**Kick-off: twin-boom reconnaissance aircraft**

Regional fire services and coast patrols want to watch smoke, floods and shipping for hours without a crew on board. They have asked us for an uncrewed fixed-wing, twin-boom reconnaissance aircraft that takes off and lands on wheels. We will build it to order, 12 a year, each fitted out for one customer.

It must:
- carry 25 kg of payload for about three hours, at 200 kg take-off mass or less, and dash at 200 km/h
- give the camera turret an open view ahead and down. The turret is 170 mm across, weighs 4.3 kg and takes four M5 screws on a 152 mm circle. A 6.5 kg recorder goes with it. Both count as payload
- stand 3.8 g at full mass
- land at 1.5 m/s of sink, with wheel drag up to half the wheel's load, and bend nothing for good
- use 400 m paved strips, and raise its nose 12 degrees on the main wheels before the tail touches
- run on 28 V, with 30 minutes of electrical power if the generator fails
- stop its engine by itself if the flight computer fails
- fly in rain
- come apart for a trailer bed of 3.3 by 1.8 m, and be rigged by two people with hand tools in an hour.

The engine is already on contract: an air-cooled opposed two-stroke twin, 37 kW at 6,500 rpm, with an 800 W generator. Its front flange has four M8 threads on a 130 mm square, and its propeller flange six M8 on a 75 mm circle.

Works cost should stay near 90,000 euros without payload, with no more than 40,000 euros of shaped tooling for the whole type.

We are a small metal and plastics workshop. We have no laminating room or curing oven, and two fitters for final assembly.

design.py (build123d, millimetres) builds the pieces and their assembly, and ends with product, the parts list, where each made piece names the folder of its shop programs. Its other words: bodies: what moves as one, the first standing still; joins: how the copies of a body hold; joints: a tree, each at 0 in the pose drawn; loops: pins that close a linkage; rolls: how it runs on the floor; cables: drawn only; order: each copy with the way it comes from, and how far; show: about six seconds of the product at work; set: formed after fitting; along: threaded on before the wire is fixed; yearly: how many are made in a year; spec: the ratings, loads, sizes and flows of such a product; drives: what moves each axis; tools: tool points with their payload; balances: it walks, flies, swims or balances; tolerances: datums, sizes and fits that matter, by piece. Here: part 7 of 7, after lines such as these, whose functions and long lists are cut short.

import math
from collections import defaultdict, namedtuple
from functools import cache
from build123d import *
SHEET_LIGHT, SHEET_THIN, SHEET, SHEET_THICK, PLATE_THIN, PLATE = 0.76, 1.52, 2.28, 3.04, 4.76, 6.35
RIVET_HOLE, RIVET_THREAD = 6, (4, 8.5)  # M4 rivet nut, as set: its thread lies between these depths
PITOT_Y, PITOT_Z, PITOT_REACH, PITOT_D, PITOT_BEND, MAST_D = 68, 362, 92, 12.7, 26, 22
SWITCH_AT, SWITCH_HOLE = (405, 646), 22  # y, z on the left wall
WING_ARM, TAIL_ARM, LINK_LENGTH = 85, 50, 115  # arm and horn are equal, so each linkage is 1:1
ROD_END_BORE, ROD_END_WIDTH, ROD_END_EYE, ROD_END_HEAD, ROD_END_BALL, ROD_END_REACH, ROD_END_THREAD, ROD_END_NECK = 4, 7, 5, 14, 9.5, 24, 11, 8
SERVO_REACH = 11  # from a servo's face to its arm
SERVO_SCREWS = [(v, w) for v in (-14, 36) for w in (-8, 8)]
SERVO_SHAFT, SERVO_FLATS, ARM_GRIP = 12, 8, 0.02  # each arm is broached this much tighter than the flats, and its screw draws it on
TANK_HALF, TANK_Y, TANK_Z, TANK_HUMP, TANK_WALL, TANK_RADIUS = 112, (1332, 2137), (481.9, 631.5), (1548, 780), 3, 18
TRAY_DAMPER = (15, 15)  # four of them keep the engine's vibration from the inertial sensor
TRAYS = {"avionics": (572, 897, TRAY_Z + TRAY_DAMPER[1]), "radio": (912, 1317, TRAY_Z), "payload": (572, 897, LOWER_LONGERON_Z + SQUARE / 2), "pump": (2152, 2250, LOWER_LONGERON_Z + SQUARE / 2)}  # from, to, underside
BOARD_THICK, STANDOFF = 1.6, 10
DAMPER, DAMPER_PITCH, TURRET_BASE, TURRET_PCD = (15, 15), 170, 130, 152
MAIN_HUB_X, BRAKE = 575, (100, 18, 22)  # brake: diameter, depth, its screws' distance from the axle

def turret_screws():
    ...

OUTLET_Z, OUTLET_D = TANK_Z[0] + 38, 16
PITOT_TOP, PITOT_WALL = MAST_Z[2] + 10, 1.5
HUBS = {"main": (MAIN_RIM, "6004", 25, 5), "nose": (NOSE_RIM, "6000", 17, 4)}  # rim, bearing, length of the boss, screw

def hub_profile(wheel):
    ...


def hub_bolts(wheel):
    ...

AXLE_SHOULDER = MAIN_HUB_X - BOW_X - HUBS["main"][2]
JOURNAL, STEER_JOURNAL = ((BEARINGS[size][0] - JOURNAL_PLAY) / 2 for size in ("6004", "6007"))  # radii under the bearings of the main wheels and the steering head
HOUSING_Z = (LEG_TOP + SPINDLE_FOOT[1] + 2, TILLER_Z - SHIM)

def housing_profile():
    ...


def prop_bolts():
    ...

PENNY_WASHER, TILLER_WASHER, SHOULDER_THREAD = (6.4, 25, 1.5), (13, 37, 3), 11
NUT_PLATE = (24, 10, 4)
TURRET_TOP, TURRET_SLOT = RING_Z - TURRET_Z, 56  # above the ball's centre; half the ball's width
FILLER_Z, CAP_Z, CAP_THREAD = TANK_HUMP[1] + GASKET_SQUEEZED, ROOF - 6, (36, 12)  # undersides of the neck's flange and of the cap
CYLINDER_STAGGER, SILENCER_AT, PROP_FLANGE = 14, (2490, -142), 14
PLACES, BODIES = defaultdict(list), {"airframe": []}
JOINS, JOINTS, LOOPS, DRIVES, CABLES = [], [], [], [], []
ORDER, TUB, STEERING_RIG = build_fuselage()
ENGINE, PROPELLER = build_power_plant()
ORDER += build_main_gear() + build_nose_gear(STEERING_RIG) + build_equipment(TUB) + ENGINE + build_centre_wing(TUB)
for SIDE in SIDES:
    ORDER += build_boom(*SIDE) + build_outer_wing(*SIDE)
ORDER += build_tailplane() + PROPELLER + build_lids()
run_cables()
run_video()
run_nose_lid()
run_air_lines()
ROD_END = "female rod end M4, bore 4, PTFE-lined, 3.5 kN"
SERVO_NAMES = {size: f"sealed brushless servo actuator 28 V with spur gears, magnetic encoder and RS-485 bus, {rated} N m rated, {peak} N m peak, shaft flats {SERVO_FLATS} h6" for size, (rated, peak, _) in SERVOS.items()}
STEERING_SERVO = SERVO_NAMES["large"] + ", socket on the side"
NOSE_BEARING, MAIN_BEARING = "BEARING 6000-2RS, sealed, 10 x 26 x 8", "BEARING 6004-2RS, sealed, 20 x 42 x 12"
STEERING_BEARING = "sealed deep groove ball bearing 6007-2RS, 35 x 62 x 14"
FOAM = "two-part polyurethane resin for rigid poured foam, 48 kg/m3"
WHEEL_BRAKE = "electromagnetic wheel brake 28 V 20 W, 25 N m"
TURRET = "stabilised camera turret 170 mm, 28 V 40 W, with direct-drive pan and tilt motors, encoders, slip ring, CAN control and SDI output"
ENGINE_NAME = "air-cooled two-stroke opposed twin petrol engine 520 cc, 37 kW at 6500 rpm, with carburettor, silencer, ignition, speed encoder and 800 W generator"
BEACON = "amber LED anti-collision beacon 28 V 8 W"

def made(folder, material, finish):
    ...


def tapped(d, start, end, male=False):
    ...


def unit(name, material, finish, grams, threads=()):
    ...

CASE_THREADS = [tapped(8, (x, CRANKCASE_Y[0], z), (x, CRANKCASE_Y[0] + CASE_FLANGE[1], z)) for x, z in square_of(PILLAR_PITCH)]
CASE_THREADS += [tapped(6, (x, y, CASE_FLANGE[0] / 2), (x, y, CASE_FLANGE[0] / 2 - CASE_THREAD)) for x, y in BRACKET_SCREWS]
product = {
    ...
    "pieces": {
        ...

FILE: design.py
        "Upper longeron": made("upper_longeron", "aluminium 6061-T6", "aluminium"),
        "Lower longeron": made("lower_longeron", "aluminium 6061-T6", "aluminium"),
        "Left firewall angle": made("left_firewall_angle", "aluminium 6061-T6", "aluminium"),
        "Right firewall angle": made("right_firewall_angle", "aluminium 6061-T6", "aluminium"),
        "Fin post": made("fin_post", "aluminium 6061-T6", "aluminium"),
        "Fin spigot": made("fin_spigot", "aluminium 6061-T6", "aluminium"),
        "Fin rear spar": made("fin_rear_spar", "aluminium 6061-T6", "aluminium"),
        "Tailplane spar": made("tailplane_spar", "aluminium 6061-T6", "aluminium"),
        "Tailplane rear spar": made("tailplane_rear_spar", "aluminium 6061-T6", "aluminium"),
        "Post plug": made("post_plug", "aluminium 6061-T6", "aluminium"),
        "Spar plug": made("spar_plug", "aluminium 6061-T6", "aluminium"),
        "Steering spacer": made("steering_spacer", "aluminium 6061-T6", "aluminium"),
        "Boom stub": made("boom_stub", "aluminium 7075-T6", "#c9cacb paint"),
        "Tail socket": made("tail_socket", "aluminium 6061-T6", "#c9cacb paint"),
        "Boom tube": made("boom_tube", "aluminium 6061-T6", "black paint"),
        "Flap hinge wire": made("flap_hinge_wire", "stainless spring steel 301", "stainless steel"),
        "Elevator hinge wire": made("elevator_hinge_wire", "stainless spring steel 301", "stainless steel"),
        "Rudder hinge wire": made("rudder_hinge_wire", "stainless spring steel 301", "stainless steel"),
        "Pitot tube": made("pitot_tube", "stainless steel 304", "white paint"),
        "Spar bush": made("spar_bush", "aluminium 6061-T6", "aluminium"),
        "Main hub half": made("main_hub_half", "aluminium 6061-T6", "aluminium"),
        "Nose hub half": made("nose_hub_half", "aluminium 6061-T6", "aluminium"),
        "Main centring ring": made("main_centring_ring", "aluminium 6061-T6", "aluminium"),
        "Nose centring ring": made("nose_centring_ring", "aluminium 6061-T6", "aluminium"),
        "Steering housing": made("steering_housing", "aluminium 6061-T6", "aluminium"),
        "Engine pillar": made("engine_pillar", "aluminium 6061-T6", "aluminium"),
        "Main wheel spacer": made("main_wheel_spacer", "aluminium 6061-T6", "aluminium"),
        "Nose wheel spacer": made("nose_wheel_spacer", "aluminium 6061-T6", "aluminium"),
        "Fork spacer": made("fork_spacer", "aluminium 6061-T6", "aluminium"),
        "Main axle": made("main_axle", "alloy steel 42CrMo4", "zinc steel"),
        "Steering spindle": made("steering_spindle", "alloy steel 42CrMo4", "zinc steel"),
        "Wing bush": made("wing_bush", "alloy steel 42CrMo4", "zinc steel"),
        "Fuel tank": made("fuel_tank", "PA6", "#e6e4d8 plastic"),
        "Power board": made("power_board", "FR4", "green"),
        "Flight control board": made("flight_control_board", "FR4", "green"),
        "Mast collar": made("mast_collar", "PA12", "white plastic"),
        "Joggle strip": made("joggle_strip", "PA12", "white plastic"),
        "Round end plug": made("round_end_plug", "aluminium 6061-T6", "aluminium"),
        "Square end plug": made("square_end_plug", "aluminium 6061-T6", "aluminium"),
        "Fin bolt sleeve": made("fin_bolt_sleeve", "aluminium 6061-T6", "aluminium"),
        "Boom bolt sleeve": made("boom_bolt_sleeve", "aluminium 6061-T6", "aluminium"),
        "Boom ring": made("boom_ring", "aluminium 6061-T6", "aluminium"),
        "Lock ring": made("lock_ring", "aluminium 6061-T6", "aluminium"),
        "Bow insert": made("bow_insert", "aluminium 6061-T6", "aluminium"),
        "Flap torque tube": made("flap_torque_tube", "aluminium 6061-T6", "aluminium"),
        "Elevator torque tube": made("elevator_torque_tube", "stainless steel 304", "stainless steel"),
        "Rudder torque tube": made("rudder_torque_tube", "aluminium 6061-T6", "aluminium"),
        "Hinge bracket": made("hinge_bracket", "aluminium 6061-T6", "aluminium"),
        "Horn hub": made("horn_hub", "aluminium 6061-T6", "aluminium"),
        "Left flap servo box": made("left_flap_servo_box", "PA12", "white plastic"),
        "Left flap arm box": made("left_flap_arm_box", "PA12", "white plastic"),
        "Left aileron servo box": made("left_aileron_servo_box", "PA12", "white plastic"),
        "Left aileron arm box": made("left_aileron_arm_box", "PA12", "white plastic"),
        "Right flap servo box": made("right_flap_servo_box", "PA12", "white plastic"),
        "Right flap arm box": made("right_flap_arm_box", "PA12", "white plastic"),
        "Right aileron servo box": made("right_aileron_servo_box", "PA12", "white plastic"),
        "Right aileron arm box": made("right_aileron_arm_box", "PA12", "white plastic"),
        "Elevator servo box": made("elevator_servo_box", "PA12", "white plastic"),
        "Rudder servo box": made("rudder_servo_box", "PA12", "white plastic"),
        "Left root plug box": made("left_root_plug_box", "PA12", "white plastic"),
        "Right root plug box": made("right_root_plug_box", "PA12", "white plastic"),
        "Lock screw sleeve": made("lock_screw_sleeve", "PA12", "white plastic"),
        "Drip pan": made("drip_pan", "PA12", "white paint"),
        "Centre conduit": made("centre_conduit", "ABS", "grey plastic"),
        "Inner conduit": made("inner_conduit", "ABS", "grey plastic"),
        "Outer conduit": made("outer_conduit", "ABS", "grey plastic"),
        "Fin conduit": made("fin_conduit", "ABS", "grey plastic"),
        "Wing dam": made("wing_dam", "aluminium 5052-H32", "aluminium"),
        "Tailplane dam": made("tailplane_dam", "aluminium 5052-H32", "aluminium"),
        "Fin dam": made("fin_dam", "aluminium 5052-H32", "aluminium"),
        "Ground plane": made("ground_plane", "aluminium 5052-H32", "aluminium"),
        "Left loom seal": made("left_loom_seal", "rubber NBR", "black rubber"),
        "Right loom seal": made("right_loom_seal", "rubber NBR", "black rubber"),
        "Longeron plug": made("longeron_plug", "rubber NBR", "black rubber"),
        "Crush tube": made("crush_tube", "structural steel S355", "zinc steel"),
        "Drain tube": made("drain_tube", "aluminium 6061-T6", "aluminium"),
        "Bow saddle": made("bow_saddle", "aluminium 7075-T6", "black paint"),
        "Tail skid": made("tail_skid", "aluminium 6061-T6", "aluminium"),
        "Servo screw, thread lock": {"bought": "ISO7380 M4x12"},
        "Long servo screw, thread lock": {"bought": "ISO7380 M4x16"},
        "Link screw, thread lock": {"bought": "ISO7380 M4x12"},
        "Hinge screw, thread lock": {"bought": "ISO7380 M4x16"},
        "Bracket screw, thread lock": {"bought": "ISO4762 M6x20"},
        "Tray screw, thread lock": {"bought": "ISO7380 M4x12"},
        "Lid screw, nylon patch": {"bought": "ISO7380 M4x12"},
        "Filler screw, thread lock": {"bought": "ISO7380 M4x16"},
        "Fuse screw, thread lock": {"bought": "ISO7380 M4x8"},
        "Hatch screw": {"bought": "ISO7380 M3x8"},
        "Arm screw, thread lock": {"bought": "ISO7380 M5x10"},
        "Turret screw, thread lock": {"bought": "ISO7380 M5x10"},
        "Insert screw, thread lock": {"bought": "ISO7380 M5x16"},
        "Board screw, thread lock": {"bought": "ISO4762 M3x6"},
        "Nose hub bolt": {"bought": "ISO4762 M4x14"},
        "Hub bolt, thread lock": {"bought": "ISO4762 M5x20"},
        "Brake screw, thread lock": {"bought": "ISO4762 M5x25"},
        "Fork screw, thread lock": {"bought": "ISO4762 M6x25"},
        "Leg screw, thread lock": {"bought": "ISO4762 M8x35"},
        "Tailplane bolt, thread lock": {"bought": "ISO4762 M6x40"},
        "Boom joint bolt": unit("shoulder screw 8 x 70, M6, ISO 7379, 12.9, zinc flake", "steel", "zinc steel", 35, [tapped(6, (0, 0, -70), (0, 0, -70 - SHOULDER_THREAD), male=True)]),
        "Boom bolt": unit("shoulder screw 8 x 80, M6, ISO 7379, 12.9, zinc flake", "steel", "zinc steel", 39, [tapped(6, (0, 0, -80), (0, 0, -80 - SHOULDER_THREAD), male=True)]),
        "Fin bolt, thread lock": {"bought": "ISO4762 M6x100"},
        "Wing lock screw, thread lock": {"bought": "ISO4762 M6x20"},
        "Collar screw, thread lock": {"bought": "ISO4762 M6x20"},
        "Spigot screw, thread lock": {"bought": "ISO4762 M6x20"},
        "Wing bolt, thread lock": {"bought": "ISO4762 M8x20"},
        "Propeller bolt, wire locked": {"bought": "ISO4762 M8x70"},
        "Engine bolt, thread lock": {"bought": "ISO4762 M8x80"},
        "Nose axle bolt": {"bought": "ISO4762 M10x100"},
        "Mount bolt": {"bought": "ISO4762 M10x90"},
        "Housing screw, thread lock": {"bought": "ISO10642 M4x10"},
        "Bow bolt, thread lock": {"bought": "ISO4017 M8x50"},
        "Jam nut": {"bought": "ISO4035 M4"},
        "Tie rod nut": {"bought": "ISO4032 M6"},
        "Standoff nut, thread lock": {"bought": "ISO4032 M3"},
        "Lock nut M4": {"bought": "ISO10511 M4"},
        "Lock nut M6": {"bought": "ISO7040 M6"},
        "Lock nut M10": {"bought": "ISO7040 M10"},
        "Lock nut M12": {"bought": "ISO7040 M12"},
        "Pushrod": {"bought": "ROD M4x83", "finish": "blackened steel"},
        "Battery tie rod": {"bought": "ROD M6x200"},
        "Wing dowel": {"bought": "ISO2338 10x40"},
        "Collar pin": {"bought": "ISO2338 10x24"},
        "Horn pin": {"bought": "ISO2338 3x16"},
        "Hinge bush": unit("flanged plain bush 4 x 5.5 x 6, flange 9.5, plastic", "filled pa6 with solid lubricant", "dark grey plastic", 0.15),
        "Bearing 6000 inner ring": unit(NOSE_BEARING, "bearing steel", "steel", 7),
        "Bearing 6000 outer ring": unit(NOSE_BEARING, "bearing steel", "steel", 12),
        "Bearing 6004 inner ring": unit(MAIN_BEARING, "bearing steel", "steel", 27),
        "Bearing 6004 outer ring": unit(MAIN_BEARING, "bearing steel", "steel", 42),
        "Bearing 6007 inner ring": unit(STEERING_BEARING, "bearing steel", "steel", 70),
        "Bearing 6007 outer ring": unit(STEERING_BEARING, "bearing steel", "steel", 90),
        "Washer M12": {"bought": "ISO7089 M12"},
        "Washer M5": unit("large or penny washer ISO7093 M5, 15 x 1, zinc steel", "steel", "zinc steel", 1.2),
        "Washer M10": {"bought": "ISO7089 M10"},
        "Washer M8": {"bought": "ISO7089 M8"},
        "Washer M6": {"bought": "ISO7089 M6"},
        "Penny washer M6": unit("penny washer M6, 25 x 1.5, zinc steel", "steel", "zinc steel", 5.4),
        "Penny washer M12": unit("large or penny washer ISO7093 M12, 37 x 3, zinc steel", "steel", "zinc steel", 22),
        "Snubbing washer": unit("snubbing washer 10.5 x 50 x 3, zinc steel", "steel", "zinc steel", 44),
        "Blind rivet": {**unit("blind rivet 4.8 x 8, dome, aluminium, grip 2.5 to 4", "aluminium", "aluminium", 1.1), "set": True},
        "Long blind rivet": {**unit("blind rivet 4.8 x 10, dome, aluminium, grip 4 to 6", "aluminium", "aluminium", 1.2), "set": True},
        "Rivet nut": unit("flush thin-sheet rivet nut M4 for a 6 mm hole, grip 0.5-3, steel", "steel", "zinc steel", 1.1, [tapped(4, (0, 0, -RIVET_THREAD[0]), (0, 0, -RIVET_THREAD[1]))]),
        "Sealed rivet nut": unit("flush closed-end rivet nut M4 for a 6 mm hole, grip 0.5-3.5, stainless", "stainless steel", "stainless steel", 1.9, [tapped(4, (0, 0, -RIVET_THREAD[0]), (0, 0, -13))]),
        "Nut plate": unit("self-locking nut plate M3, for bonding", "stainless steel", "stainless steel", 2, [tapped(3, (0, 0, 0), (0, 0, NUT_PLATE[2]))]),
        "Hinge wire clip": unit("push-on retaining clip for a 4 mm rod", "spring steel", "blackened steel", 0.3),
        "Shim ring": unit("shim ring 35 x 45 x 2, steel, DIN 988", "steel", "zinc steel", 10),
        "Standoff": unit("hexagon standoff M3 x 10, male and female", "stainless steel", "stainless steel", 2, [tapped(3, (0, 0, STANDOFF), (0, 0, STANDOFF - 7)), tapped(3, (0, 0, 0), (0, 0, -6), male=True)]),
        "Rod end": unit(ROD_END, "steel", "blackened steel", 8, [tapped(4, (0, 0, -ROD_END_REACH), (0, 0, ROD_END_THREAD - ROD_END_REACH))]),
        "Rod end ball": unit(ROD_END, "bearing steel", "chrome", 2),
        "Large servo case": unit(SERVO_NAMES["large"], "aluminium", "black paint", 470, [tapped(4, (w, v, 0), (w, v, -9)) for v, w in SERVO_SCREWS]),
        "Large servo shaft": unit(SERVO_NAMES["large"], "stainless steel", "stainless steel", 30, [tapped(5, (0, 0, SERVO_REACH + PLATE_THIN - 0.3), (0, 0, SERVO_REACH + PLATE_THIN - 13))]),
        "Small servo case": unit(SERVO_NAMES["small"], "aluminium", "black paint", 270, [tapped(4, (w, v, 0), (w, v, -9)) for v, w in SERVO_SCREWS]),
        "Small servo shaft": unit(SERVO_NAMES["small"], "stainless steel", "stainless steel", 30, [tapped(5, (0, 0, SERVO_REACH + PLATE_THIN - 0.3), (0, 0, SERVO_REACH + PLATE_THIN - 13))]),
        "Steering servo case": unit(STEERING_SERVO, "aluminium", "black paint", 470, [tapped(4, (w, v, 0), (w, v, -9)) for v, w in SERVO_SCREWS]),
        "Steering servo shaft": unit(STEERING_SERVO, "stainless steel", "stainless steel", 30, [tapped(5, (0, 0, SERVO_REACH + PLATE_THIN - 0.3), (0, 0, SERVO_REACH + PLATE_THIN - 13))]),
        "Turret damper": unit("rubber buffer mount 15 x 15 M4, two studs 10 mm", "steel and rubber CR", "black rubber", 9, [tapped(4, (0, 0, 0), (0, 0, -10), male=True), tapped(4, (0, 0, DAMPER[1]), (0, 0, DAMPER[1] + 10), male=True)]),
        "Tray damper": unit("silicone gel buffer mount 15 x 15 M4, two studs 10 mm, 5 N/mm", "steel and silicone", "black rubber", 8, [tapped(4, (0, 0, 0), (0, 0, -10), male=True), tapped(4, (0, 0, TRAY_DAMPER[1]), (0, 0, TRAY_DAMPER[1] + 10), male=True)]),
        "Engine isolator": unit("centre-bonded isolator 50 x 30 for an M10 bolt, load half with steel sleeve", "steel and rubber CR", "black rubber", 130),
        "Isolator rebound half": unit("rebound ring 50 x 18 for a centre-bonded isolator", "rubber CR", "black rubber", 40),
        "Firewall bushing": unit("flanged neoprene cable grommet for a 20 mm hole, bore 12", "rubber CR", "black rubber", 5),
        "Tray grommet": unit("flanged neoprene cable grommet for a 16 mm hole, bore 8", "rubber CR", "black rubber", 2),
        "Rib grommet": unit("flanged neoprene cable grommet for a 32 mm hole, bore 24", "rubber CR", "black rubber", 5),
        "Spar grommet": unit("flanged neoprene cable grommet for a 12 mm hole, bore 4", "rubber CR", "black rubber", 1),
        "Boom grommet": unit("flanged neoprene cable grommet for a 20 mm hole, bore 12, short", "rubber CR", "black rubber", 3),
        "Blanking plug": unit("rubber blanking plug for a 20 mm hole", "rubber EPDM", "#c9cacb plastic", 2),
        "Small blanking plug": unit("rubber blanking plug for a 16 mm hole", "rubber EPDM", "#c9cacb plastic", 1),
        "Inspection plug": unit("rubber blanking plug for a 16 mm hole, black", "rubber EPDM", "black rubber", 1),
        "Lid seal": unit("self-adhesive closed-cell foam tape 9 x 4", "foam", "black foam", 2),
        "Nose lap strip": unit("self-adhesive rubber sealing strip 15 x 2, cut to 740", "rubber EPDM", "black rubber", 24),
        "Left lap strip": unit("self-adhesive rubber sealing strip 15 x 2, cut to 235", "rubber EPDM", "black rubber", 8),
        "Right lap strip": unit("self-adhesive rubber sealing strip 15 x 2, cut to 235", "rubber EPDM", "black rubber", 8),
        "Centre foam core": unit(FOAM, "polyurethane resin", "#e8dca0 plastic", 1740),
        "Left wing foam core": unit(FOAM, "polyurethane resin", "#e8dca0 plastic", 1875),
        "Right wing foam core": unit(FOAM, "polyurethane resin", "#e8dca0 plastic", 1875),
        "Tailplane foam core": unit(FOAM, "polyurethane resin", "#e8dca0 plastic", 930),
        "Left fin foam core": unit(FOAM, "polyurethane resin", "#e8dca0 plastic", 170),
        "Right fin foam core": unit(FOAM, "polyurethane resin", "#e8dca0 plastic", 170),
        "Flap foam core": unit(FOAM, "polyurethane resin", "#e8dca0 plastic", 65),
        "Elevator foam core": unit(FOAM, "polyurethane resin", "#e8dca0 plastic", 82),
        "Rudder foam core": unit(FOAM, "polyurethane resin", "#e8dca0 plastic", 18),
        "Main tyre": unit("foam-filled aircraft tyre 220 x 66, 150 kg standing, 450 kg in landing", "rubber", "black rubber", 850),
        "Nose tyre": unit("foam-filled aircraft tyre 160 x 48, 130 kg standing, 420 kg in landing", "rubber", "black rubber", 500),
        "Brake magnet": unit(WHEEL_BRAKE, "steel", "blackened steel", 820, [tapped(5, (0, y, 0), (0, y, 12)) for y in (BRAKE[2], -BRAKE[2])]),
        "Brake armature": unit(WHEEL_BRAKE, "steel", "blackened steel", 240, [tapped(5, (x, y, 0), (x, y, -15)) for x, y in hub_bolts("main")]),
        "Turret base": unit(TURRET, "aluminium", "#1e1e20 paint", 1400, [tapped(5, (x, y, TURRET_TOP), (x, y, TURRET_TOP - 7)) for x, y in turret_screws()]),
        "Turret yoke": unit(TURRET, "aluminium", "#1e1e20 paint", 1000),
        "Turret ball": unit(TURRET, "aluminium", "#1e1e20 paint", 1900),
        "Day camera window": unit(TURRET, "glass", "#26344a plastic", 8),
        "Thermal camera window": unit(TURRET, "glass", "#3a3040 plastic", 13),
        "Engine crankcase": unit(ENGINE_NAME, "aluminium", "#3a3a3c paint", 8600, CASE_THREADS),
        "Engine crankshaft": unit(ENGINE_NAME, "steel", "steel", 1600, [tapped(8, (x, y, 0), (x, y, -PROP_FLANGE)) for x, y in prop_bolts()]),
        "Engine cylinder": unit(ENGINE_NAME, "aluminium", "#2a2a2c paint", 2500),
        "Generator": unit(ENGINE_NAME, "steel", "blackened steel", 2500),
        "Silencer": unit(ENGINE_NAME, "steel", "#2b2624 paint", 2600),
        "Carburettor": unit(ENGINE_NAME, "aluminium", "aluminium", 750),
        "Throttle lever": unit(ENGINE_NAME, "steel", "blackened steel", 50, [tapped(4, (0, TAIL_ARM, PLATE_THIN), (0, TAIL_ARM, 0))]),
        "Air filter": unit(ENGINE_NAME, "PA6", "black plastic", 280),
        "Propeller": unit("two-blade laminated wooden pusher propeller 880 x 640, 6 x M8 on 75", "walnut", "#3d241c paint", 1100),
        "Battery tape": unit("self-adhesive foam tape 12 x 2", "foam", "black foam", 1.5),
        "Battery fuse": unit("covered fuse holder with a bolt-in fuse, 25 A 32 V", "PA6", "black plastic", 35),
        "Battery label": unit("self-adhesive label 68 x 30, printed 'WARNING: tips onto its tail with both batteries out. Change one at a time, or first put the stand under a tail skid'", "PC", "yellow plastic", 1.2),
        "Battery": unit("sealed lead-acid battery 12 V 22 Ah", "ABS", "#303236 plastic", 6400),
        "Satellite receiver": unit("satellite receiver for two aerials, with compass, 5 V", "aluminium", "white paint", 250),
        "Command radio": unit("command and telemetry radio with backup receiver and its kill output, 28 V 25 W", "aluminium", "#4a5560 paint", 1200),
        "Video transmitter": unit("video transmitter with SDI input and CAN control, 28 V 60 W", "aluminium", "#4a5560 paint", 1300),
        "Transponder": unit("mode S transponder, 28 V 12 W", "aluminium", "black paint", 800),
        "Generator regulator": unit("rectifier and regulator, 28 V 800 W", "aluminium", "aluminium", 1300),
        "Mission recorder": unit("mission computer and video recorder with two SDI inputs, one SDI output and CAN, 28 V 60 W", "aluminium", "#59604a paint", 6500),
        "Fuel pump": unit("electric fuel pump with filter, 28 V 15 W", "aluminium", "zinc steel", 480),
        "Fuel valve": unit("fuel shut-off solenoid valve, 28 V 6 W", "aluminium", "brass", 280),
        "Front whip aerial": unit("whip aerial 230 mm, UHF", "stainless steel", "black paint", 90),
        "Tail whip aerial": unit("whip aerial 310 mm with loading coil", "stainless steel", "black paint", 110),
        "Transponder aerial": unit("quarter-wave transponder rod aerial 65 mm with M10 stud", "stainless steel", "stainless steel", 20, [tapped(10, (0, 0, 0), (0, 0, -10), male=True)]),
        "Backup aerial": unit("stub aerial 85 mm, 868 MHz, for the backup receiver", "stainless steel", "black paint", 25, [tapped(10, (0, 0, 0), (0, 0, -10), male=True)]),
        "Aerial nut": {"bought": "ISO4035 M10"},
        "Radar altimeter": unit("radar altimeter puck, 5 V 2 W", "ASA", "black plastic", 160),
        "Beacon base": unit(BEACON, "aluminium", "black paint", 130),
        "Beacon lens": unit(BEACON, "PC", "#d98a45 plastic", 70),
        "Left tip lamp": unit("LED navigation lamp, red, 28 V 2 W", "PC", "#5a1512 plastic", 25),
        "Right tip lamp": unit("LED navigation lamp, green, 28 V 2 W", "PC", "#12502a plastic", 25),
        "Master switch": unit("sealed two-pole rotary switch 22 mm, 25 A, for battery and ignition stop", "aluminium", "black plastic", 70, [tapped(SWITCH_HOLE, (0, 0, 0), (0, 0, -14), male=True)]),
        "Patch aerial": unit("satellite patch aerial 48 mm with M10 stud", "ASA", "black plastic", 45, [tapped(10, (0, 0, 0), (0, 0, -10), male=True)]),
        "Ground power socket": unit("sealed two-pole panel socket with cap, 22 mm, 25 A", "aluminium", "#59604a paint", 50, [tapped(SWITCH_HOLE, (0, 0, 0), (0, 0, -14), male=True)]),
        "Panel nut": unit("panel nut M22 x 1", "stainless steel", "stainless steel", 8, [tapped(SWITCH_HOLE, (0, 0, 0), (0, 0, 4))]),
        "Pilot camera": unit("bullet camera 20 x 64 with SDI output, 28 V 2 W", "aluminium", "black paint", 60),
        "Filler neck": unit("recessed fuel filler neck 40 mm, M36 x 1, in a 100 mm spill well with drain nipple", "aluminium", "aluminium", 130, [tapped(CAP_THREAD[0], (0, 0, CAP_Z - FILLER_Z), (0, 0, 0))]),
        "Filler cap": unit("vented fuel cap with its seal, M36 x 1", "aluminium", "black paint", 120, [tapped(CAP_THREAD[0], (0, 0, 0), (0, 0, -CAP_THREAD[1]), male=True)]),
        "Outlet bush": unit("push-in tank bush for a 16 mm hole", "rubber NBR", "black rubber", 2),
        "Tank outlet": unit("push-in tank outlet with a nipple for 5 mm hose at each end", "brass", "brass", 16),
        "Front pick-up": unit("self-closing mesh fuel pick-up with one nipple for 5 mm hose", "brass", "brass", 30),
        "Rear pick-up": unit("self-closing mesh fuel pick-up with two nipples for 5 mm hose", "brass", "brass", 32),
        "Level sender": unit("capacitive fuel level sender 285 mm, 28 V 0.5 W, RS-485", "aluminium", "aluminium", 70),
        "Pitot nipple": unit("hose nipple 3 mm with a 9.6 mm spigot", "brass", "brass", 8),
        "Static port": unit("flush static port for an 8 mm hole, with a 3 mm hose nipple", "aluminium", "#c9cacb paint", 2),
        "Static manifold": unit("four-way manifold for 3 mm hose", "PA6", "white plastic", 8),
        "Air temperature probe": unit("outside air temperature probe for an 8 mm hole, 28 V 0.2 W, RS-485", "aluminium", "black paint", 8),
        "Boom plug": unit("blind-mate circular plug with guide cone, 8 poles of 5 A and one coaxial", "aluminium", "#59604a paint", 14),
        "Boom socket": unit("blind-mate circular socket with floating insert, 8 poles of 5 A and one coaxial", "aluminium", "#59604a paint", 14),
        "Wing plug": unit("blind-mate circular plug with guide cone, 6 poles, 10 A", "aluminium", "#59604a paint", 25),
        "Wing socket": unit("blind-mate circular socket with floating insert, 6 poles, 10 A", "aluminium", "#59604a paint", 25),
        "Root plug": unit("blind-mate rectangular plug, 14 poles of 10 A and one coaxial", "aluminium", "#59604a paint", 40),
        "Root socket": unit("blind-mate rectangular socket with floating insert, 14 poles of 10 A and one coaxial", "aluminium", "#59604a paint", 40),

        "Fin head plug": unit("push-pull connector pair, 4 poles of 5 A and one coaxial", "aluminium", "#59604a paint", 25),
        "Lid plug": unit("push-pull connector pair, 8 poles of 2 A and three coaxial", "aluminium", "#59604a paint", 30),
    },
    "bodies": BODIES,
    # Glue is toughened epoxy on the frame and skins, retaining compound on the bearings, and fuel-proof sealant on lamps, aerials, grommets, loom seals and sumps
    "joins": JOINS,
    "joints": JOINTS,
    "loops": LOOPS,
    "drives": DRIVES,
    "balances": True,
    "tools": [{"on": "Payload tray-1", "at": [0, 745, TRAYS["payload"][2] + SHEET], "payload_kg": 25}],
    "rolls": {"along": [0, -1, 0], "wheels": [["left wheel", "Main tyre-1"], ["right wheel", "Main tyre-2"], ["nose wheel", "Nose tyre-1"]]},
    # Bearing seats, journals and the servo arms' flats are gauged; the holes for the collars' and horns' pins and the booms' fitted bolts are reamed through both pieces on assembly
    "tolerances": {
        **{f"{wheel.capitalize()} hub half": {"general": "ISO 2768-mK", "features": [{"at": [hub_profile(wheel)[-2][0], 0, HUBS[wheel][2] - 4], "size": "H7"}]} for wheel in HUBS},
        "Steering housing": {"general": "ISO 2768-mK", "features": [{"at": [housing_profile()[-1][0], 0, z], "size": "H7"} for z in (HOUSING_Z[0] + 6, HOUSING_Z[1] - 6)]},
        "Steering spindle": {"general": "ISO 2768-mK", "features": [{"at": [STEER_JOURNAL, 0, HOUSING_Z[0] + 6], "size": "h6"}]},
        "Main axle": {"general": "ISO 2768-mK", "features": [{"at": [JOURNAL, 0, AXLE_SHOULDER + 6], "size": "h6"}]},
        **{f"{size} servo arm": {"features": [{"at": [s * (SERVO_FLATS - ARM_GRIP) / 2, 0, PLATE_THIN / 2], "place": 0.005} for s in (1, -1)]} for size in ("Long", "Short")},
        "together": [["Spar collar", "Centre spar"], ["Boom rib", "Boom bolt sleeve"], ["Boom stub", "Boom tube"], ["Boom tube", "Boom ring"],
                     *[["Horn hub", piece] for piece in ("Wing horn", "Tail horn", "Flap torque tube", "Elevator torque tube", "Rudder torque tube")]],
    },
    # Supply
    #   28 V bus, 20 A: the engine's 800 W generator through its regulator, backed by two 12 V 22 Ah batteries in series; both meet on the power board.
    #   The batteries reach it through a 25 A fuse beside their posts and the master switch; the ground power socket feeds in behind that fuse. A second 25 A fuse on the board guards that line from the generator's side.
    #   Two 5 V converters on the flight control board: 0.5 A for its processor, its sensors and the satellite receiver (0.17 A), and 1 A behind its own fuse for the altimeter (0.4 A).
    # Fused branches of the power board; each servo lead carries 28 V, ground and the RS-485 pair, and each servo has its own driver and encoder
    #   left wing, right wing, 7.5 A each: flap servo, aileron servo and tip lamp, through the blind-mate plugs at the wing's root and at the break.
    #   left tail, right tail, 4 A each: one rudder servo.  elevator, 5 A: its servo alone. They pass the root plugs and the plug at each boom's joint, the elevator's also that in the right fin's head.
    #   nose, 5 A: steering servo.  lid, 1 A: beacon, pilot's camera and temperature probe, through the lid plug.  throttle, 4 A: its servo.  sender, 0.5 A: level sender.
    #   engine, 3 A: fuel pump and fuel valve on a MOSFET.  brakes, 2 A: both brake magnets on a MOSFET. The run relay has a 0.5 A fuse of its own, and its circuit doesn't leave the board.
    #   control, 2 A: the flight control board alone.  radio, 3 A: command radio.  video, 5 A: video transmitter.
    #   payload, 5 A: turret (its pan and tilt drivers and slip ring are inside it).  avionics, 5 A: mission recorder and transponder. These and the transmitter have a CAN bus of their own.
    # a coaxial line from each camera to the recorder, one from the recorder to the transmitter, and one from there to the tail whip.
    # Aerials: the transponder's stands upright under the belly on its ground plane; the stub on the left wall serves the backup receiver.
    # Stop circuit: the engine runs only while the flight control board holds the run relay in. When it drops (on command, on the backup receiver's kill line, or some 2 s after the processor stops)
    #   it grounds the ignition and takes the drive from pump and valve. The master switch's second pole grounds the ignition too. The ignition lead also brings the engine's speed.
    "cables": CABLES,
    "order": ORDER,
    "show": [
        {"move": {"left aileron": 20, "right aileron": -20, "elevator": -25, "left rudder": 25, "right rudder": -25, "nose steering": -25, "propeller": 360}, "seconds": 1},
        {"move": {"left aileron": -20, "right aileron": 20, "elevator": 15, "left rudder": -25, "right rudder": 25, "nose steering": 25, "propeller": 1080}, "seconds": 1.2},
        {"move": {"left aileron": 0, "right aileron": 0, "elevator": 0, "left rudder": 0, "right rudder": 0, "nose steering": 0, "left flap": 30, "right flap": 30, "throttle": 80, "turret tilt": 30, "propeller": 2160}, "seconds": 1.2},
        {"move": {"roll": 1200, "elevator": -15, "turret pan": 180, "turret tilt": 80, "propeller": 4320}, "seconds": 1.5, "steady": True},
        {"move": {"roll": 2400, "elevator": 0, "left flap": 0, "right flap": 0, "turret pan": 360, "turret tilt": 10, "propeller": 6480}, "seconds": 1.5, "steady": True},
    ],
    "spec": {"grams": 156000, "size": [6010, 4270, None], "volts": 28, "use": "vehicle, outdoor", "rpm": 6500,
             "flows": [{"of": "petrol", "bar": 0.3, "in": [0, TANK_Y[1] - 14, OUTLET_Z], "out": [0, TANK_Y[1] + 16, OUTLET_Z], "bore": 4},
                       {"of": "air", "bar": 0.03, "in": [0, PITOT_Y - PITOT_REACH + 3, PITOT_Z], "out": [0, PITOT_Y, PITOT_TOP + 8], "bore": 1.5}]},
}
